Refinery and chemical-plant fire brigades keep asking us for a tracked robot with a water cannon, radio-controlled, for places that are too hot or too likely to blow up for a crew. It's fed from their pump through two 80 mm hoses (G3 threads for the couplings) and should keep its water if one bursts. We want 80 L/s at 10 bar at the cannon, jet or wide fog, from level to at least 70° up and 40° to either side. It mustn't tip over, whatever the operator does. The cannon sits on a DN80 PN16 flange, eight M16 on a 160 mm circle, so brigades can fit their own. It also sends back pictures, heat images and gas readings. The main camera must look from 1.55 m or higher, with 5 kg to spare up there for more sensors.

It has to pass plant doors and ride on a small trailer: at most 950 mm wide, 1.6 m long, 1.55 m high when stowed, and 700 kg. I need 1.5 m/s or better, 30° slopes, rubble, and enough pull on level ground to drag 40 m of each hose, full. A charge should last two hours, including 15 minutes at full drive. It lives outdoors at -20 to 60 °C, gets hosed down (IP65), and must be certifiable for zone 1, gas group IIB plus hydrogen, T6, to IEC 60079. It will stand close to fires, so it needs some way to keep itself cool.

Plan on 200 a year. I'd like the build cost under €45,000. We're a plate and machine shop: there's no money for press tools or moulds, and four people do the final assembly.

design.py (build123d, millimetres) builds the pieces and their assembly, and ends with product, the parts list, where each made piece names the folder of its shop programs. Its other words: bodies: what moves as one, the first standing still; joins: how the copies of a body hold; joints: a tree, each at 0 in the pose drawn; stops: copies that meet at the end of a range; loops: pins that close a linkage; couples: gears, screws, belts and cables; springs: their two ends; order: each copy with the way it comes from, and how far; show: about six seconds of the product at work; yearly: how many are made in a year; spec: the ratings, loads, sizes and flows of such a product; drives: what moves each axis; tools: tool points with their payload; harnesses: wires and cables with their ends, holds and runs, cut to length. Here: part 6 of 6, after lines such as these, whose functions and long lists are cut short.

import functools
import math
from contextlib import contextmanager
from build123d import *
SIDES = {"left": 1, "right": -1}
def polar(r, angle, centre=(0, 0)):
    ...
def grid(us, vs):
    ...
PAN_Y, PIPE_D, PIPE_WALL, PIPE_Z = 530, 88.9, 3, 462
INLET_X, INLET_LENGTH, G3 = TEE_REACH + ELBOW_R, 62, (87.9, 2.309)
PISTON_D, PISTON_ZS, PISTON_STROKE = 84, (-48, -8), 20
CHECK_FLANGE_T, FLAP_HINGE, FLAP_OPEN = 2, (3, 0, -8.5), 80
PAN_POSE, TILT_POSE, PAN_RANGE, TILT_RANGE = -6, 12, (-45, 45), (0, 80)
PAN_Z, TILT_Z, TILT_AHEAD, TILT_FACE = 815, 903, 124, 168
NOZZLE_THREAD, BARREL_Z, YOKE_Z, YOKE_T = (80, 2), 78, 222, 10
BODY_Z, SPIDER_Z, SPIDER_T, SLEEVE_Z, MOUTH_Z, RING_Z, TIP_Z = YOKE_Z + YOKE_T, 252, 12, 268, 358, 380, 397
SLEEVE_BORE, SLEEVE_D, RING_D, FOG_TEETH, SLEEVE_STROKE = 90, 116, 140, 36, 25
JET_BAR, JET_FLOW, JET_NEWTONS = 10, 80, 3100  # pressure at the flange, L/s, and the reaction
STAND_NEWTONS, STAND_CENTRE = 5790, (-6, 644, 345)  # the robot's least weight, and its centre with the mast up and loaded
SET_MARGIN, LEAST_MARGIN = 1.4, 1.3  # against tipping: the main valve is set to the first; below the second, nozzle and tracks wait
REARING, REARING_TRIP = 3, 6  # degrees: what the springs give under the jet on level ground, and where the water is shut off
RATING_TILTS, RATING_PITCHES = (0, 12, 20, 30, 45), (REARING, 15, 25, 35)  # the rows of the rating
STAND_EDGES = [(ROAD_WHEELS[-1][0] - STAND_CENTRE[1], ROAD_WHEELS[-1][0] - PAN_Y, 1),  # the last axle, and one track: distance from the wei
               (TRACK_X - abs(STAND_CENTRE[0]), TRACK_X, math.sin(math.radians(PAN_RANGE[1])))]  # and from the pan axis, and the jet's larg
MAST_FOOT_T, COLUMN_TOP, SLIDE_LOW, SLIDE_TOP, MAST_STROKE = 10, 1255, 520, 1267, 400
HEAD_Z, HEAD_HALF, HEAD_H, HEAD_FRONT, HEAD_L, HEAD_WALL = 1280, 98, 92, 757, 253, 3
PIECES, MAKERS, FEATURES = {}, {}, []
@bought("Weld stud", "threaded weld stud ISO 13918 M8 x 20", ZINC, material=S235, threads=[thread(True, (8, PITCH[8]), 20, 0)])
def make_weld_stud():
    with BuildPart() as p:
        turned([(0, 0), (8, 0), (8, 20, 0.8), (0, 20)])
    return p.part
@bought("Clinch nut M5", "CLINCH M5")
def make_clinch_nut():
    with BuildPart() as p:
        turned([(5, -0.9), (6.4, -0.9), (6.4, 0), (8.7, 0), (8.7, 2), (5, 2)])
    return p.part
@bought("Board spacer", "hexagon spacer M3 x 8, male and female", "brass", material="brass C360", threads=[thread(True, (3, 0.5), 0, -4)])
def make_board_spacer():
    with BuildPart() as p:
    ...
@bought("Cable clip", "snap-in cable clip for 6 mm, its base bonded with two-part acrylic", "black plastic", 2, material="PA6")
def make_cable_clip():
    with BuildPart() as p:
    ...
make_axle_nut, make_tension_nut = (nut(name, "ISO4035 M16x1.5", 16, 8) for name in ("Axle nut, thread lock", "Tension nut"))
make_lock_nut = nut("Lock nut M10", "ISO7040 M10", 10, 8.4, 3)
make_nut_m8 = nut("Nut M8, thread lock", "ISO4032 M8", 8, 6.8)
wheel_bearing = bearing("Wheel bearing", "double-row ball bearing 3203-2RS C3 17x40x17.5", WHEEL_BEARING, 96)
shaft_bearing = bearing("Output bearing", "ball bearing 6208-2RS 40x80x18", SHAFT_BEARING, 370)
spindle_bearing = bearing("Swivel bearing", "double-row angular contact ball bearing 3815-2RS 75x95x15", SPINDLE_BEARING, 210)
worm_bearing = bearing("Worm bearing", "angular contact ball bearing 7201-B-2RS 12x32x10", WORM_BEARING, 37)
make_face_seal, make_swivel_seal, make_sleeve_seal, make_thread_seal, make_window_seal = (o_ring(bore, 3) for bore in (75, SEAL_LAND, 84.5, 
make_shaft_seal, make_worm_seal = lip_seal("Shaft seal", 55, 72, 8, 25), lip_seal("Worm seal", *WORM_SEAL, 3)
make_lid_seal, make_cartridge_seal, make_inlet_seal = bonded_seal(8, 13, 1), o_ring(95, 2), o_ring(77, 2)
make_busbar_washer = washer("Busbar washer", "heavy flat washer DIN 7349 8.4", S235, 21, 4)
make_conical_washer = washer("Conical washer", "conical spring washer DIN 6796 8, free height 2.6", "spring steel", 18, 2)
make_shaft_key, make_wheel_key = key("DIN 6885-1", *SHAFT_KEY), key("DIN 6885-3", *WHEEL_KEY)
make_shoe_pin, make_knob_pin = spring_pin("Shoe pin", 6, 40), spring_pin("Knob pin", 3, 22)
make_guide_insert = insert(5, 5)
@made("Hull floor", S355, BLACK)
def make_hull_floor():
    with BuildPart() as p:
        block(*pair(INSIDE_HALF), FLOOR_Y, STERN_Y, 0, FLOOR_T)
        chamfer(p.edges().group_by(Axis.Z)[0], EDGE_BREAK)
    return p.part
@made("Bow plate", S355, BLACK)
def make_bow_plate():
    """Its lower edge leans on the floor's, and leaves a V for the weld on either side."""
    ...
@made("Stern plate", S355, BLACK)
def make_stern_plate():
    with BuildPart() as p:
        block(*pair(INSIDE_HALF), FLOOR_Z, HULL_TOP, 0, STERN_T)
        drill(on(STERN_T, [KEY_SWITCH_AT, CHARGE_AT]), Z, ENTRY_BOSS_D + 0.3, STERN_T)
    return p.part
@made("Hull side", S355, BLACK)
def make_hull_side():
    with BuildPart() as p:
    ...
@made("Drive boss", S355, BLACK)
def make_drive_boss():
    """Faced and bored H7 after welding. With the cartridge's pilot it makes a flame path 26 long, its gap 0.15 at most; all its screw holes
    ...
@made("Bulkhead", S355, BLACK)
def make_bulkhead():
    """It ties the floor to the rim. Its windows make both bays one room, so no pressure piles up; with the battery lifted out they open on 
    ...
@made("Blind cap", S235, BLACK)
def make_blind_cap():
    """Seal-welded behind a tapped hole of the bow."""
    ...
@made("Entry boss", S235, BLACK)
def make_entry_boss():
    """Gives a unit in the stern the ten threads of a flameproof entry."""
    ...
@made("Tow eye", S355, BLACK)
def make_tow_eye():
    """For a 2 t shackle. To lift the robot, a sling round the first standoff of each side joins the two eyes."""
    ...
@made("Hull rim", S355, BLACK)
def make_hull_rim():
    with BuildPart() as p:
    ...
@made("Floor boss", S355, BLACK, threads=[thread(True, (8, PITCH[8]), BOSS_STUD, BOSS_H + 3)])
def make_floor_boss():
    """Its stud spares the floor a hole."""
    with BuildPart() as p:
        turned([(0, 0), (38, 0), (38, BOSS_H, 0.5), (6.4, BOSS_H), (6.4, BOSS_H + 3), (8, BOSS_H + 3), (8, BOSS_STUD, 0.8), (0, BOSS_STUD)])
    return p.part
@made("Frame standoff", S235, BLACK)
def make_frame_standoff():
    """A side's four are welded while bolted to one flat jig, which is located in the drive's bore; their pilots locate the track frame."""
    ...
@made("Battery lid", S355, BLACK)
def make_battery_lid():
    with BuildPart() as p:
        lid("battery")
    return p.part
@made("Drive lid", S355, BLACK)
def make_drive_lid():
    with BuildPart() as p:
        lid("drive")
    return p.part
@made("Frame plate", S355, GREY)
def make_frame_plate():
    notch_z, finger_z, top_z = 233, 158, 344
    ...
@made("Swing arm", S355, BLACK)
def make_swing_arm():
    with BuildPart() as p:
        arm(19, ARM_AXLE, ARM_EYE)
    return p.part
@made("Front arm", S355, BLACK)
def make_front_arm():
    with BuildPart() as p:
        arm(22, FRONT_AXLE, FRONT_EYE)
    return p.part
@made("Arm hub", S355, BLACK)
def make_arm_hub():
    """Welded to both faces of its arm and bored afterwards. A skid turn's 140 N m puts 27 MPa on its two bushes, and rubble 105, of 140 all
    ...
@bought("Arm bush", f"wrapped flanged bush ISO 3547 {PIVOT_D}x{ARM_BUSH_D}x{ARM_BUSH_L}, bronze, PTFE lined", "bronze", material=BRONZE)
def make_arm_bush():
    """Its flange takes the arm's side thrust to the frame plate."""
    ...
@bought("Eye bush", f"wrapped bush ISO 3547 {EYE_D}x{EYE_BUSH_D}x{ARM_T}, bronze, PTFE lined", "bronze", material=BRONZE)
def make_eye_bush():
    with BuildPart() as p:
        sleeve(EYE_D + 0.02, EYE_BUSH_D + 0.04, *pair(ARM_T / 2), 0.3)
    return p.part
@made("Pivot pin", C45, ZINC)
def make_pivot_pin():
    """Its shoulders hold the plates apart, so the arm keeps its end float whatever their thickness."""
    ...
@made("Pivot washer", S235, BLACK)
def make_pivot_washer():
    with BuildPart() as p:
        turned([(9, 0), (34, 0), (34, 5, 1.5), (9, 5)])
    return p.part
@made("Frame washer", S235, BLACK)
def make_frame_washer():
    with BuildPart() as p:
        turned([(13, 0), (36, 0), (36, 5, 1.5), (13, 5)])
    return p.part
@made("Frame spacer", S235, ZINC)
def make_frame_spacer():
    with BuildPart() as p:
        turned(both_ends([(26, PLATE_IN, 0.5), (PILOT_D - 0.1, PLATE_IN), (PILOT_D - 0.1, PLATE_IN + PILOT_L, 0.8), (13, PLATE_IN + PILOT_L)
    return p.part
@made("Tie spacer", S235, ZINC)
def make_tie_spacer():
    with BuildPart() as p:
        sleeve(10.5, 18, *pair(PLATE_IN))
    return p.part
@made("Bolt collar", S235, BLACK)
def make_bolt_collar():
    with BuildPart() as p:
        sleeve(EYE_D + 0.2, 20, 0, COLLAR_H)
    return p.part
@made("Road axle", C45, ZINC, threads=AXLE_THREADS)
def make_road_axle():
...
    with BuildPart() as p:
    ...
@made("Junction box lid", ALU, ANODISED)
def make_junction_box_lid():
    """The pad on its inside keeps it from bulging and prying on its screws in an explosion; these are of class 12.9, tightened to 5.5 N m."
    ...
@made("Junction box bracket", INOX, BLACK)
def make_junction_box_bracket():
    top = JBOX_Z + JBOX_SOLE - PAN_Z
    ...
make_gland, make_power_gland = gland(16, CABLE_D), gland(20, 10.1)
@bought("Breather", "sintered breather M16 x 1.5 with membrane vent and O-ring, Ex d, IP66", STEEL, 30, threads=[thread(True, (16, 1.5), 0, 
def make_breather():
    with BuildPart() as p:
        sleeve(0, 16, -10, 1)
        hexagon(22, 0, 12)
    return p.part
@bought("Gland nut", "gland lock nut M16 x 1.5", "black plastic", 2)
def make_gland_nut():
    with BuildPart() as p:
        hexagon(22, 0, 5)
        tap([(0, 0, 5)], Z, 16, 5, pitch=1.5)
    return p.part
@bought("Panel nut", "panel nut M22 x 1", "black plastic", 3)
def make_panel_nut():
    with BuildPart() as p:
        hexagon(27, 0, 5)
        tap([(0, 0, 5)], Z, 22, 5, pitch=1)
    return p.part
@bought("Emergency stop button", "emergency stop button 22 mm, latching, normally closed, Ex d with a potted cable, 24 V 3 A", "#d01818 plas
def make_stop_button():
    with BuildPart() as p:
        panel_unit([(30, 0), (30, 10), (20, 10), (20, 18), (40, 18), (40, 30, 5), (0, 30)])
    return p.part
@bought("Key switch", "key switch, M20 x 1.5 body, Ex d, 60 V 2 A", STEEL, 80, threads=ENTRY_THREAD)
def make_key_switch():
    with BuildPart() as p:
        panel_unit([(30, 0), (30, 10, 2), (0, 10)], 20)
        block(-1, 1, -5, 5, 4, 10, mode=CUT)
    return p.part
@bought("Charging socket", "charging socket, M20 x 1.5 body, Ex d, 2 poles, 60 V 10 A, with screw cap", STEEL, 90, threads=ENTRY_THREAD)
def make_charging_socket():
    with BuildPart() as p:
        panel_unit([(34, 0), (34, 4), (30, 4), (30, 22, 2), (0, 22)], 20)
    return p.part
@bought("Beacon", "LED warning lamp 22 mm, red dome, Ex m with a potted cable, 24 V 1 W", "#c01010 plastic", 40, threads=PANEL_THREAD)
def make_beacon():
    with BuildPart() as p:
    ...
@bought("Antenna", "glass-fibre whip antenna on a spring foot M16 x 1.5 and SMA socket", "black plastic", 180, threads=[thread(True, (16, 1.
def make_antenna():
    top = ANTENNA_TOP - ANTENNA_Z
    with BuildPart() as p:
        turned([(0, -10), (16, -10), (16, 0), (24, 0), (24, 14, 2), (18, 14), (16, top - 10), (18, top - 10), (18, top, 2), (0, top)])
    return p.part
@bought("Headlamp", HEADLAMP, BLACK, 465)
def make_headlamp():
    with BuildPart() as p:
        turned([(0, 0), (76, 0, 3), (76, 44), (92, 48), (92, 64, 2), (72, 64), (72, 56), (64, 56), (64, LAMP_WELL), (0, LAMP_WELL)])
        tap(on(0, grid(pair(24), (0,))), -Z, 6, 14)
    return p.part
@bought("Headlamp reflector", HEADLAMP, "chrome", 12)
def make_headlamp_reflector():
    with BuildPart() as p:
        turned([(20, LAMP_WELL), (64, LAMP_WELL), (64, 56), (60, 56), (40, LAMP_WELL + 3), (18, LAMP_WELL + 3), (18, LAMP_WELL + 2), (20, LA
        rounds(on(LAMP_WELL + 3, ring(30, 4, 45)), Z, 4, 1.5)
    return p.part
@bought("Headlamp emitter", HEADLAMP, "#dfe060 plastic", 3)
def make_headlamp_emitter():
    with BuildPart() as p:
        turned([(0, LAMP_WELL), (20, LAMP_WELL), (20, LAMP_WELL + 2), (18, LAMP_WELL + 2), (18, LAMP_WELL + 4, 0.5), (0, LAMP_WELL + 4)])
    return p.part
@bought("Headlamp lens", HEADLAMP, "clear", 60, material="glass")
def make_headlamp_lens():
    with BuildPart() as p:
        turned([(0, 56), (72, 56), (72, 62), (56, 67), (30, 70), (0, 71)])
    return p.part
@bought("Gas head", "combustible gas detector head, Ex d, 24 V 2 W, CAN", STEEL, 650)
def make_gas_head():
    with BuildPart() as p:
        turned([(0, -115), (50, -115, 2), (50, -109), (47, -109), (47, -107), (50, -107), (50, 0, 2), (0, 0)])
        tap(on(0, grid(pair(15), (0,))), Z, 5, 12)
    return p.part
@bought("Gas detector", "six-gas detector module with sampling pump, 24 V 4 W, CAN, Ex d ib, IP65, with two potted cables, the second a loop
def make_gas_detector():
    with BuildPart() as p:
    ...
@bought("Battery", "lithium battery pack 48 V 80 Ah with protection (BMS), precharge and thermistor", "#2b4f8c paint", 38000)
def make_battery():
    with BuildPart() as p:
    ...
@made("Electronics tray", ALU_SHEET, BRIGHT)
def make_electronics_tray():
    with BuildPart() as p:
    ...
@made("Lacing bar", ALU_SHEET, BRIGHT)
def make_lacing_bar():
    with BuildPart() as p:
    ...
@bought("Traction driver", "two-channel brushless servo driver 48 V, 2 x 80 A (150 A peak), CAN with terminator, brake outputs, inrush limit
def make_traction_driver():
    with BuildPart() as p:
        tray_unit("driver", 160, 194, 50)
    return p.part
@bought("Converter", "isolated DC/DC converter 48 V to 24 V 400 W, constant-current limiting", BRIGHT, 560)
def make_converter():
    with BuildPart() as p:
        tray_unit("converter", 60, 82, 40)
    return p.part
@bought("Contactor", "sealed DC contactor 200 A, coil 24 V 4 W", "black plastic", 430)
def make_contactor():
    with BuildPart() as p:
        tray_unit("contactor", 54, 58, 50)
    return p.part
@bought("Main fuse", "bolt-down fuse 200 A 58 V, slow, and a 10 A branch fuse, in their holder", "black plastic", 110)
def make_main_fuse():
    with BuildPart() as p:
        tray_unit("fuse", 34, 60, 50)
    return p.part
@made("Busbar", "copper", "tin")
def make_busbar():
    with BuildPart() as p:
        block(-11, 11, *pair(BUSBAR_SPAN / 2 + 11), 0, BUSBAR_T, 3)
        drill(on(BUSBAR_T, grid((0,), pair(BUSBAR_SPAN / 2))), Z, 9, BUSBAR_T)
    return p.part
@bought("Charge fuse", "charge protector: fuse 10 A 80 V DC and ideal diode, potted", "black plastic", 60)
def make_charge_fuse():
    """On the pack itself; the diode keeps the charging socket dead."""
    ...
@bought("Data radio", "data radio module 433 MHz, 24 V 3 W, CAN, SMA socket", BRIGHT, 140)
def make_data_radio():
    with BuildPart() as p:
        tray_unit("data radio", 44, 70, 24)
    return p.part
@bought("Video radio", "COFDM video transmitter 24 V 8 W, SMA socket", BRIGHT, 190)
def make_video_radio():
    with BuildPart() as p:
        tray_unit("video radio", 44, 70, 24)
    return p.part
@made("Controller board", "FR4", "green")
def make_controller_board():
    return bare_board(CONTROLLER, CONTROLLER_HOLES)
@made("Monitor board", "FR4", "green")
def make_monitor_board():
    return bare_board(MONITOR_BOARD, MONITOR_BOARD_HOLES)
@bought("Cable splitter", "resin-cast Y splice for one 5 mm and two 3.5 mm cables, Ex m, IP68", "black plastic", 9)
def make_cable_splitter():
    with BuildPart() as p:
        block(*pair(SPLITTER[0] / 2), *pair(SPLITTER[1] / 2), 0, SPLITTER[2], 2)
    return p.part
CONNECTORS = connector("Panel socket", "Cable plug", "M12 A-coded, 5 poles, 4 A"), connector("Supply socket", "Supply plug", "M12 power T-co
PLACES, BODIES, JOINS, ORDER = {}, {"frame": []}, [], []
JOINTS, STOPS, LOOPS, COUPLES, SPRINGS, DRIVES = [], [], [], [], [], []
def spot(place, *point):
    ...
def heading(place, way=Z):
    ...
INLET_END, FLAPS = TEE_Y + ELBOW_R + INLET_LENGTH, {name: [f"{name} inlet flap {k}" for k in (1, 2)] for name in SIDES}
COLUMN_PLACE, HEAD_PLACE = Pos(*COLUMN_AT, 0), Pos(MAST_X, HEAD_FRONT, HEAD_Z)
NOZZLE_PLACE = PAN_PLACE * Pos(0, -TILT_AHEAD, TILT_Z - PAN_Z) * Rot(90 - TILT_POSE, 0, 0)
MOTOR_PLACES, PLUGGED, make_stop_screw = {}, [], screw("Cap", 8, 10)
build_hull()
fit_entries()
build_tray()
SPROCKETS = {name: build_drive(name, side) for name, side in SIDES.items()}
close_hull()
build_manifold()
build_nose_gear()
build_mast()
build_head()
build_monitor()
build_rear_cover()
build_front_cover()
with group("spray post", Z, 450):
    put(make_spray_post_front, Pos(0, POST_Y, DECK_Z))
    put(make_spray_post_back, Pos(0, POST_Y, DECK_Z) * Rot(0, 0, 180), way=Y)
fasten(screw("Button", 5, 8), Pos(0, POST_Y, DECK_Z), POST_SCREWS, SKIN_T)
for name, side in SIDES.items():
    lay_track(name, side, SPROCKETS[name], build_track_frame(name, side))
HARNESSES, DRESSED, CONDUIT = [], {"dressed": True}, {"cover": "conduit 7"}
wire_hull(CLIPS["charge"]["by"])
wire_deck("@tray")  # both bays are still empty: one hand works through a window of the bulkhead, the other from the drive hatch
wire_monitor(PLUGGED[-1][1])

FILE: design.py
# ==== Jet limit: the controller's limiter sets the main valve by the nozzle's tilt and the hull's lean
def tipping_bar(tilt, pitch, roll=0):
    """The pressure at which the jet, at its worst pan, would lift the robot. pitch counts nose up."""
    ahead, up = polar(1, tilt)
    leans = [math.sin(math.radians(angle)) for angle in (pitch, abs(roll))]
    down, least = math.sqrt(1 - math.hypot(*leans) ** 2), math.inf
    for lean, (to_centre, to_pan, share) in zip(leans, STAND_EDGES):
        holding = STAND_NEWTONS * (to_centre * down - STAND_CENTRE[2] * lean)
        lifting = JET_NEWTONS * (TILT_Z * share * ahead - (to_pan + TILT_AHEAD * share) * up)
        if holding <= 0:
            return 0
        if lifting > 0:
            least = min(least, JET_BAR * holding / lifting)
    return least


def jet_rating(tilt, pitch):
    """What the main valve lets through at most, whatever the supply."""
    bar = math.floor(10 * min(JET_BAR, tipping_bar(tilt, pitch) / SET_MARGIN)) / 10
    return {"tilt": tilt, "hull_pitch": pitch, "bar": bar, "litres_a_second": round(JET_FLOW * math.sqrt(bar / JET_BAR)), "newtons": round(JET_NEWTONS * bar / JET_BAR)}


FULL_FLOW_TILT = next(tilt for tilt in range(*TILT_RANGE) if jet_rating(tilt, REARING)["bar"] == JET_BAR)

def copies(name):
    return [place * MAKERS[name]() for place in PLACES[name]]


if __name__ == "__main__":
    assembly = Compound(children=[
        *copies("Hull floor"),  # Hull floor
        *copies("Floor boss"),  # Floor boss
        *copies("Bow plate"),  # Bow plate
        *copies("Blind cap"),  # Blind cap
        *copies("Stern plate"),  # Stern plate
        *copies("Entry boss"),  # Entry boss
        *copies("Tow eye"),  # Tow eye
        *copies("Bulkhead"),  # Bulkhead
        *copies("Hull side"),  # Hull side
        *copies("Drive boss"),  # Drive boss
        *copies("Frame standoff"),  # Frame standoff
        *copies("Hull rim"),  # Hull rim
        *copies("Cable gland M16 for 6 mm"),  # Cable gland M16 for 6 mm
        *copies("Cable gland M20 for 10.1 mm"),  # Cable gland M20 for 10.1 mm
        *copies("Breather"),  # Breather
        *copies("Electronics tray"),  # Electronics tray
        *copies("Board spacer"),  # Board spacer
        *copies("Controller board"),  # Controller board
        *copies("Cap screw M3x6, thread lock"),  # Cap screw M3x6, thread lock
        *copies("Converter"),  # Converter
        *copies("Cap screw M4x10, thread lock"),  # Cap screw M4x10, thread lock
        *copies("Contactor"),  # Contactor
        *copies("Main fuse"),  # Main fuse
        *copies("Data radio"),  # Data radio
        *copies("Video radio"),  # Video radio
        *copies("Lacing bar"),  # Lacing bar
        *copies("Cap screw M4x8, thread lock"),  # Cap screw M4x8, thread lock
        *copies("Nut M8, thread lock"),  # Nut M8, thread lock
        *copies("Reducer case"),  # Reducer case
        *copies("Reducer output"),  # Reducer output
        *copies("Reducer input"),  # Reducer input
        *copies("Track motor stator"),  # Track motor stator
        *copies("Track motor rotor"),  # Track motor rotor
        *copies("Cap screw M8x25, thread lock"),  # Cap screw M8x25, thread lock
        *copies("Bearing cartridge"),  # Bearing cartridge
        *copies("Output shaft"),  # Output shaft
        *copies("Output bearing inner ring"),  # Output bearing inner ring
        *copies("Output bearing outer ring"),  # Output bearing outer ring
        *copies("Key 12x8x56"),  # Key 12x8x56
        *copies("Shaft seal"),  # Shaft seal
        *copies("O-ring 95x2"),  # O-ring 95x2
        *copies("Cap screw M10x25, thread lock"),  # Cap screw M10x25, thread lock
        *copies("Cap screw M10x40, thread lock"),  # Cap screw M10x40, thread lock
        *copies("Sprocket hub"),  # Sprocket hub
        *copies("Sprocket"),  # Sprocket
        *copies("Hub washer"),  # Hub washer
        *copies("Hexagon screw M12x30, thread lock"),  # Hexagon screw M12x30, thread lock
        *copies("Key switch"),  # Key switch
        *copies("Charging socket"),  # Charging socket
        *copies("Traction driver"),  # Traction driver
        *copies("Busbar"),  # Busbar
        *copies("Busbar washer"),  # Busbar washer
        *copies("Conical washer"),  # Conical washer
        *copies("Cap screw M8x20, thread lock"),  # Cap screw M8x20, thread lock
        *copies("Cable clip"),  # Cable clip
        *copies("Battery"),  # Battery
        *copies("Charge fuse"),  # Charge fuse
        *copies("Battery lid"),  # Battery lid
        *copies("Weld stud"),  # Weld stud
        *copies("Battery lid seal"),  # Battery lid seal
        *copies("Bonded seal M8"),  # Bonded seal M8
        *copies("Cap screw M8x25 12.9 zinc flake, thread lock"),  # Cap screw M8x25 12.9 zinc flake, thread lock
        *copies("Drive lid"),  # Drive lid
        *copies("Drive lid seal"),  # Drive lid seal
        *copies("Pedestal base"),  # Pedestal base
        *copies("Pedestal web"),  # Pedestal web
        *copies("Pedestal flange"),  # Pedestal flange
        *copies("Weld elbow"),  # Weld elbow
        *copies("Valve outlet"),  # Valve outlet
        *copies("Coupling gasket"),  # Coupling gasket
        *copies("Main valve"),  # Main valve
        *copies("Main valve piston"),  # Main valve piston
        *copies("Valve inlet"),  # Valve inlet
        *copies("Main pipe"),  # Main pipe
        *copies("Weld tee"),  # Weld tee
        *copies("Inlet nipple"),  # Inlet nipple
        *copies("Weld socket"),  # Weld socket
        *copies("Weld nipple"),  # Weld nipple
        *copies("Pipe saddle"),  # Pipe saddle
        *copies("Drain valve"),  # Drain valve
        *copies("Bleed cock"),  # Bleed cock
        *copies("Relief valve"),  # Relief valve
        *copies("Gauge plug"),  # Gauge plug
        *copies("Coupling half"),  # Coupling half
        *copies("Cap screw M10x40"),  # Cap screw M10x40
        *copies("Lock nut M10"),  # Lock nut M10
        *copies("O-ring 77x2"),  # O-ring 77x2
        *copies("Check valve"),  # Check valve
        *copies("Check valve flap"),  # Check valve flap
        *copies("Hose coupling"),  # Hose coupling
        *copies("Flange gasket"),  # Flange gasket
        *copies("Riser flange"),  # Riser flange
        *copies("Riser"),  # Riser
        *copies("Riser plate"),  # Riser plate
        *copies("Cap screw M8x10, thread lock"),  # Cap screw M8x10, thread lock
        *copies("Hexagon screw M16x40, thread lock"),  # Hexagon screw M16x40, thread lock
        *copies("Pressure transmitter"),  # Pressure transmitter
        *copies("Spray valve"),  # Spray valve
        *copies("Spray pipe"),  # Spray pipe
        *copies("Spray head"),  # Spray head
        *copies("Imager bracket"),  # Imager bracket
        *copies("Gas head"),  # Gas head
        *copies("Button screw M5x12, thread lock"),  # Button screw M5x12, thread lock
        *copies("Camera barrel"),  # Camera barrel
        *copies("Thermal imager"),  # Thermal imager
        *copies("O-ring 56x3"),  # O-ring 56x3
        *copies("Large bezel"),  # Large bezel
        *copies("Imager window"),  # Imager window
        *copies("Lamp bracket"),  # Lamp bracket
        *copies("Headlamp"),  # Headlamp
        *copies("Headlamp emitter"),  # Headlamp emitter
        *copies("Headlamp reflector"),  # Headlamp reflector
        *copies("Headlamp lens"),  # Headlamp lens
        *copies("Cap screw M6x12, thread lock"),  # Cap screw M6x12, thread lock
        *copies("Mast foot"),  # Mast foot
        *copies("Mast column"),  # Mast column
        *copies("Mast actuator"),  # Mast actuator
        *copies("Mast actuator rod"),  # Mast actuator rod
        *copies("Cap screw M6x16, thread lock"),  # Cap screw M6x16, thread lock
        *copies("Mast slide"),  # Mast slide
        *copies("Mast cap"),  # Mast cap
        *copies("Mast guide"),  # Mast guide
        *copies("Insert M5"),  # Insert M5
        *copies("Guide shim"),  # Guide shim
        *copies("Mast shoe"),  # Mast shoe
        *copies("Shoe pin"),  # Shoe pin
        *copies("Front guide plate"),  # Front guide plate
        *copies("Side guide plate"),  # Side guide plate
        *copies("Head base"),  # Head base
        *copies("Cable trunk"),  # Cable trunk
        *copies("Gas detector"),  # Gas detector
        *copies("Button screw M4x10, thread lock"),  # Button screw M4x10, thread lock
        *copies("Head pillar"),  # Head pillar
        *copies("Gland nut"),  # Gland nut
        *copies("Button screw M6x12, thread lock"),  # Button screw M6x12, thread lock
        *copies("Head shell"),  # Head shell
        *copies("Head face"),  # Head face
        *copies("Head back"),  # Head back
        *copies("Camera module"),  # Camera module
        *copies("Camera window"),  # Camera window
        *copies("Head lid"),  # Head lid
        *copies("O-ring 75x3"),  # O-ring 75x3
        *copies("Swivel housing"),  # Swivel housing
        *copies("Button screw M5x8, thread lock"),  # Button screw M5x8, thread lock
        *copies("Swivel bearing inner ring"),  # Swivel bearing inner ring
        *copies("Swivel bearing outer ring"),  # Swivel bearing outer ring
        *copies("Swivel spindle"),  # Swivel spindle
        *copies("Key 6x4x25"),  # Key 6x4x25
        *copies("Worm wheel"),  # Worm wheel
        *copies("Retaining ring"),  # Retaining ring
        *copies("Seal carrier"),  # Seal carrier
        *copies("O-ring 72x3"),  # O-ring 72x3
        *copies("Worm"),  # Worm
        *copies("Worm bearing inner ring"),  # Worm bearing inner ring
        *copies("Worm bearing outer ring"),  # Worm bearing outer ring
        *copies("Gearmotor"),  # Gearmotor
        *copies("Gearmotor shaft"),  # Gearmotor shaft
        *copies("Worm cover"),  # Worm cover
        *copies("Worm seal"),  # Worm seal
        *copies("Cap screw M4x16, thread lock"),  # Cap screw M4x16, thread lock
        *copies("Override knob"),  # Override knob
        *copies("Knob pin"),  # Knob pin
        *copies("Switch holder"),  # Switch holder
        *copies("Limit switch"),  # Limit switch
        *copies("Cap screw M4x30, thread lock"),  # Cap screw M4x30, thread lock
        *copies("Cap screw M5x16, thread lock"),  # Cap screw M5x16, thread lock
        *copies("Pan elbow"),  # Pan elbow
        *copies("Return bend"),  # Return bend
        *copies("Outlet elbow"),  # Outlet elbow
        *copies("Outlet spigot"),  # Outlet spigot
        *copies("Cable splitter"),  # Cable splitter
        *copies("O-ring 76x3"),  # O-ring 76x3
        *copies("Nozzle barrel"),  # Nozzle barrel
        *copies("Nozzle yoke"),  # Nozzle yoke
        *copies("Nozzle body"),  # Nozzle body
        *copies("Spider"),  # Spider
        *copies("Baffle stem"),  # Baffle stem
        *copies("O-ring 84.5x3"),  # O-ring 84.5x3
        *copies("Guide ring"),  # Guide ring
        *copies("Pattern sleeve"),  # Pattern sleeve
        *copies("Baffle"),  # Baffle
        *copies("Cap screw M8x50, thread lock"),  # Cap screw M8x50, thread lock
        *copies("Nozzle actuator"),  # Nozzle actuator
        *copies("Nozzle actuator rod"),  # Nozzle actuator rod
        *copies("Cap screw M6x20, thread lock"),  # Cap screw M6x20, thread lock
        *copies("Actuator box"),  # Actuator box
        *copies("Rod bush"),  # Rod bush
        *copies("Conduit gland"),  # Conduit gland
        *copies("Drive pin"),  # Drive pin
        *copies("Cap screw M8x65, thread lock"),  # Cap screw M8x65, thread lock
        *copies("Camera bracket"),  # Camera bracket
        *copies("Small bezel"),  # Small bezel
        *copies("Junction box"),  # Junction box
        *copies("Monitor board"),  # Monitor board
        *copies("Panel socket"),  # Panel socket
        *copies("Supply socket"),  # Supply socket
        *copies("Junction box lid"),  # Junction box lid
        *copies("Junction box seal"),  # Junction box seal
        *copies("Cap screw M5x20 12.9 zinc flake, thread lock"),  # Cap screw M5x20 12.9 zinc flake, thread lock
        *copies("Junction box bracket"),  # Junction box bracket
        *copies("Cable plug"),  # Cable plug
        *copies("Supply plug"),  # Supply plug
        *copies("Rear deck"),  # Rear deck
        *copies("Clinch nut M5"),  # Clinch nut M5
        *copies("Rear flank"),  # Rear flank
        *copies("Rear panel"),  # Rear panel
        *copies("Shoulder"),  # Shoulder
        *copies("Antenna bracket"),  # Antenna bracket
        *copies("Grommet"),  # Grommet
        *copies("Emergency stop button"),  # Emergency stop button
        *copies("Panel nut"),  # Panel nut
        *copies("Beacon"),  # Beacon
        *copies("Antenna"),  # Antenna
        *copies("Deck plate"),  # Deck plate
        *copies("Left shroud"),  # Left shroud
        *copies("Right shroud"),  # Right shroud
        *copies("Shroud front"),  # Shroud front
        *copies("Bonnet"),  # Bonnet
        *copies("Nose"),  # Nose
        *copies("Lamp tube"),  # Lamp tube
        *copies("Front flank"),  # Front flank
        *copies("Seam tab"),  # Seam tab
        *copies("Imager hood"),  # Imager hood
        *copies("Plinth post"),  # Plinth post
        *copies("Lamp mask"),  # Lamp mask
        *copies("Grille"),  # Grille
        *copies("Plinth"),  # Plinth
        *copies("Chin"),  # Chin
        *copies("Guard"),  # Guard
        *copies("Button screw M5x10, thread lock"),  # Button screw M5x10, thread lock
        *copies("Spray post front"),  # Spray post front
        *copies("Spray post back"),  # Spray post back
        *copies("Frame plate"),  # Frame plate
        *copies("Pivot pin"),  # Pivot pin
        *copies("Pivot washer"),  # Pivot washer
        *copies("Button screw M8x16, thread lock"),  # Button screw M8x16, thread lock
        *copies("Roller axle"),  # Roller axle
        *copies("Front arm"),  # Front arm
        *copies("Arm hub"),  # Arm hub
        *copies("Arm bush"),  # Arm bush
        *copies("Eye bush"),  # Eye bush
        *copies("Road axle"),  # Road axle
        *copies("Damper body"),  # Damper body
        *copies("Damper rod"),  # Damper rod
        *copies("Stiff suspension spring"),  # Stiff suspension spring
        *copies("Spring clevis"),  # Spring clevis
        *copies("Swing arm"),  # Swing arm
        *copies("Spring shim"),  # Spring shim
        *copies("Suspension spring"),  # Suspension spring
        *copies("Tension screw"),  # Tension screw
        *copies("Tension nut"),  # Tension nut
        *copies("Tension block"),  # Tension block
        *copies("Idler spring"),  # Idler spring
        *copies("Idler axle"),  # Idler axle
        *copies("Frame spacer"),  # Frame spacer
        *copies("Tie spacer"),  # Tie spacer
        *copies("Bolt collar"),  # Bolt collar
        *copies("Cap screw M10x70"),  # Cap screw M10x70
        *copies("Cap screw M6x8, thread lock"),  # Cap screw M6x8, thread lock
        *copies("Shoulder screw 12x55"),  # Shoulder screw 12x55
        *copies("Shoulder screw 12x40"),  # Shoulder screw 12x40
        *copies("Road wheel"),  # Road wheel
        *copies("Wheel bearing inner ring"),  # Wheel bearing inner ring
        *copies("Wheel bearing outer ring"),  # Wheel bearing outer ring
        *copies("Axle nut, thread lock"),  # Axle nut, thread lock
        *copies("Wheel cap"),  # Wheel cap
        *copies("Countersunk screw M4x12, thread lock"),  # Countersunk screw M4x12, thread lock
        *copies("Roller"),  # Roller
        *copies("Roller cap"),  # Roller cap
        *copies("Idler wheel"),  # Idler wheel
        *copies("Frame washer"),  # Frame washer
        *copies("Hexagon screw M12x70, thread lock"),  # Hexagon screw M12x70, thread lock
        *copies("Track"),  # Track
    ])

product = {
    "name": "Tracked firefighting robot with water monitor",
    "yearly": 200,
    "pieces": {name: PIECES[name] for name in PLACES},
    "bodies": BODIES, "joins": JOINS, "joints": JOINTS, "stops": STOPS, "loops": LOOPS, "couples": COUPLES, "springs": SPRINGS, "drives": DRIVES,
    "order": ORDER,
    # Rails
    #   48 V, 144 A with both motors at their rating (200 A slow fuse): battery, woken by the key switch > main fuse > busbar > contactor > busbar > traction driver
    #   48 V, 7 A (10 A fuse) > converter > 24 V, 16 A > controller board, which draws 11.7 A with all at their rating and 14 A at the bridges' limits
    #   48 V charge, 8 A: charging socket > diode and 10 A fuse on the pack
    #   24 V motion, 8.7 A: behind the board's 16 A stop relay; mast bridge 1.7 A, main valve 0.85 A (2 A fuse), monitor board 6.2 A, 7.9 at its limits (8 A fuse)
    #   24 V loads and sensors, 2.9 A: each radio, camera, gas sensor and lamp, the transmitter, spray valve, beacon and stop loop has a self-resetting fuse of its own
    #   5 V, 1 A and 3.3 V, 0.2 A: made on each board for logic, encoders and the potentiometer
    # Loads, their drivers or inputs, and their cables
    #   track motors, brakes and encoders: traction driver, 2 x 80 A; "motor phases" and "encoder and brake"; commanded by "Driver bus" (CAN)
    #   pan, tilt and sleeve motors with their potentiometers: three DRV8874 on the monitor board; "Pan motor", "Tilt motor", "Nozzle actuator"; fed by "Monitor"
    #   limit switches: the monitor board's inputs; "Pan left limit", "Pan right limit", "Tilt limits"
    #   mast motor and encoder: the controller's DRV8874; "Mast"
    #   lamps, spray valve, beacon, contactor: the controller's low-side switches; cables of those names
    #   cameras: the controller's video switch; "Imager", "Nozzle camera", "Head".  Gas sensors: CAN; "Gas head", "Head"
    #   stop button: in series with the coils of contactor and stop relay, so all drives lose their supply, the brakes fall in and the main valve shuts; "Stop"
    #   main valve: CAN; "Main valve".  Pressure transmitter on the riser: the controller's 4 to 20 mA input; "Pressure"
    # The jet and the robot's stand
    #   The limiter in the controller reads the tilt potentiometer, the board's accelerometer and the transmitter on the riser, and sets the main valve
    #   so that the weight holds SET_MARGIN times the jet's moment, backward and sideways, on slopes too. The valve holds that pressure by itself.
    #   While the transmitter leaves less than LEAST_MARGIN, the nozzle goes no lower and the tracks stand still.
    #   The valve shuts if that lasts, if transmitter and valve disagree, if a sensor (but not yet a stuck tilt sensor) or the radio fails, or if the hull rears by REARING_TRIP.
    #   Then, and at the console's word, the flow changes evenly over RAMP_SECONDS; only the limit against tipping and the cut to REARING_SHARE act at once.
    "harnesses": HARNESSES,
    "tools": [{"on": "Baffle-1", "at": spot(NOZZLE_PLACE, 0, 0, TIP_Z), "payload_kg": 2},  # the water in the nozzle
              {"on": "Head lid-1", "at": spot(HEAD_PLACE, *HEAD_COLUMN, HEAD_H), "payload_kg": 5}],  # room for further sensors
    "show": [{"move": {"left sprocket": 360, "right sprocket": 360}, "seconds": 1.5},
             {"move": {"mast": MAST_STROKE, "pan": PAN_RANGE[1] - PAN_POSE, "tilt": 25}, "seconds": 1.5},
             {"move": {"pan": PAN_RANGE[0] - PAN_POSE, "tilt": 55, "sleeve": SLEEVE_STROKE}, "seconds": 2},
             {"move": {"mast": 0, "pan": 0, "tilt": 0, "sleeve": 0, "main valve": PISTON_STROKE}, "seconds": 1.5}],
    "spec": {"grams": 595000,
             "size": [840, 1440, 1376], "volts": 48, "ip": 65, "use": "vehicle, outdoor, wet", "celsius": [-20, 60],
             "mates": [["Inlet nipple-1", "G3"], ["Pedestal flange-1", "PCD 160"]],
             # The jet's rating: full flow from from_tilt up on level ground, and the limiter's settings lower down and on slopes
             "jet": {"bar": JET_BAR, "litres_a_second": JET_FLOW, "from_tilt": FULL_FLOW_TILT, "tipping_margin": SET_MARGIN,
                     "limited_by": ["Controller board-1", "Gearmotor-2", "Pressure transmitter-1", "Main valve-1"],
                     "limits": [jet_rating(tilt, pitch) for pitch, tilt in grid(RATING_PITCHES, RATING_TILTS)]},
             # For strength: the monitor bears the full jet at any tilt, also where the limiter doesn't give it
             "loads": [{"on": "Nozzle barrel-1", "newtons": JET_NEWTONS, "way": -heading(NOZZLE_PLACE), "at": spot(NOZZLE_PLACE, 0, 0, BARREL_Z)}]
             + [{"in": copy, "bar": JET_BAR} for copy in ("Main pipe-1", "Riser-1", "Pan elbow-1", "Nozzle barrel-1")],
             # Either hose, or both. bore: the round hole with the area of the nozzle's ring gap
             "flows": [{"of": "water", "bar": JET_BAR, "in": (side * INLET_X, INLET_END + 16, PIPE_Z), "out": spot(NOZZLE_PLACE, 0, 41, MOUTH_Z + 4), "bore": 52,
                        "open": dict.fromkeys(FLAPS[name], FLAP_OPEN), "shut": {**dict.fromkeys(FLAPS[name], FLAP_OPEN), "main valve": PISTON_STROKE}} for name, side in SIDES.items()]},
}
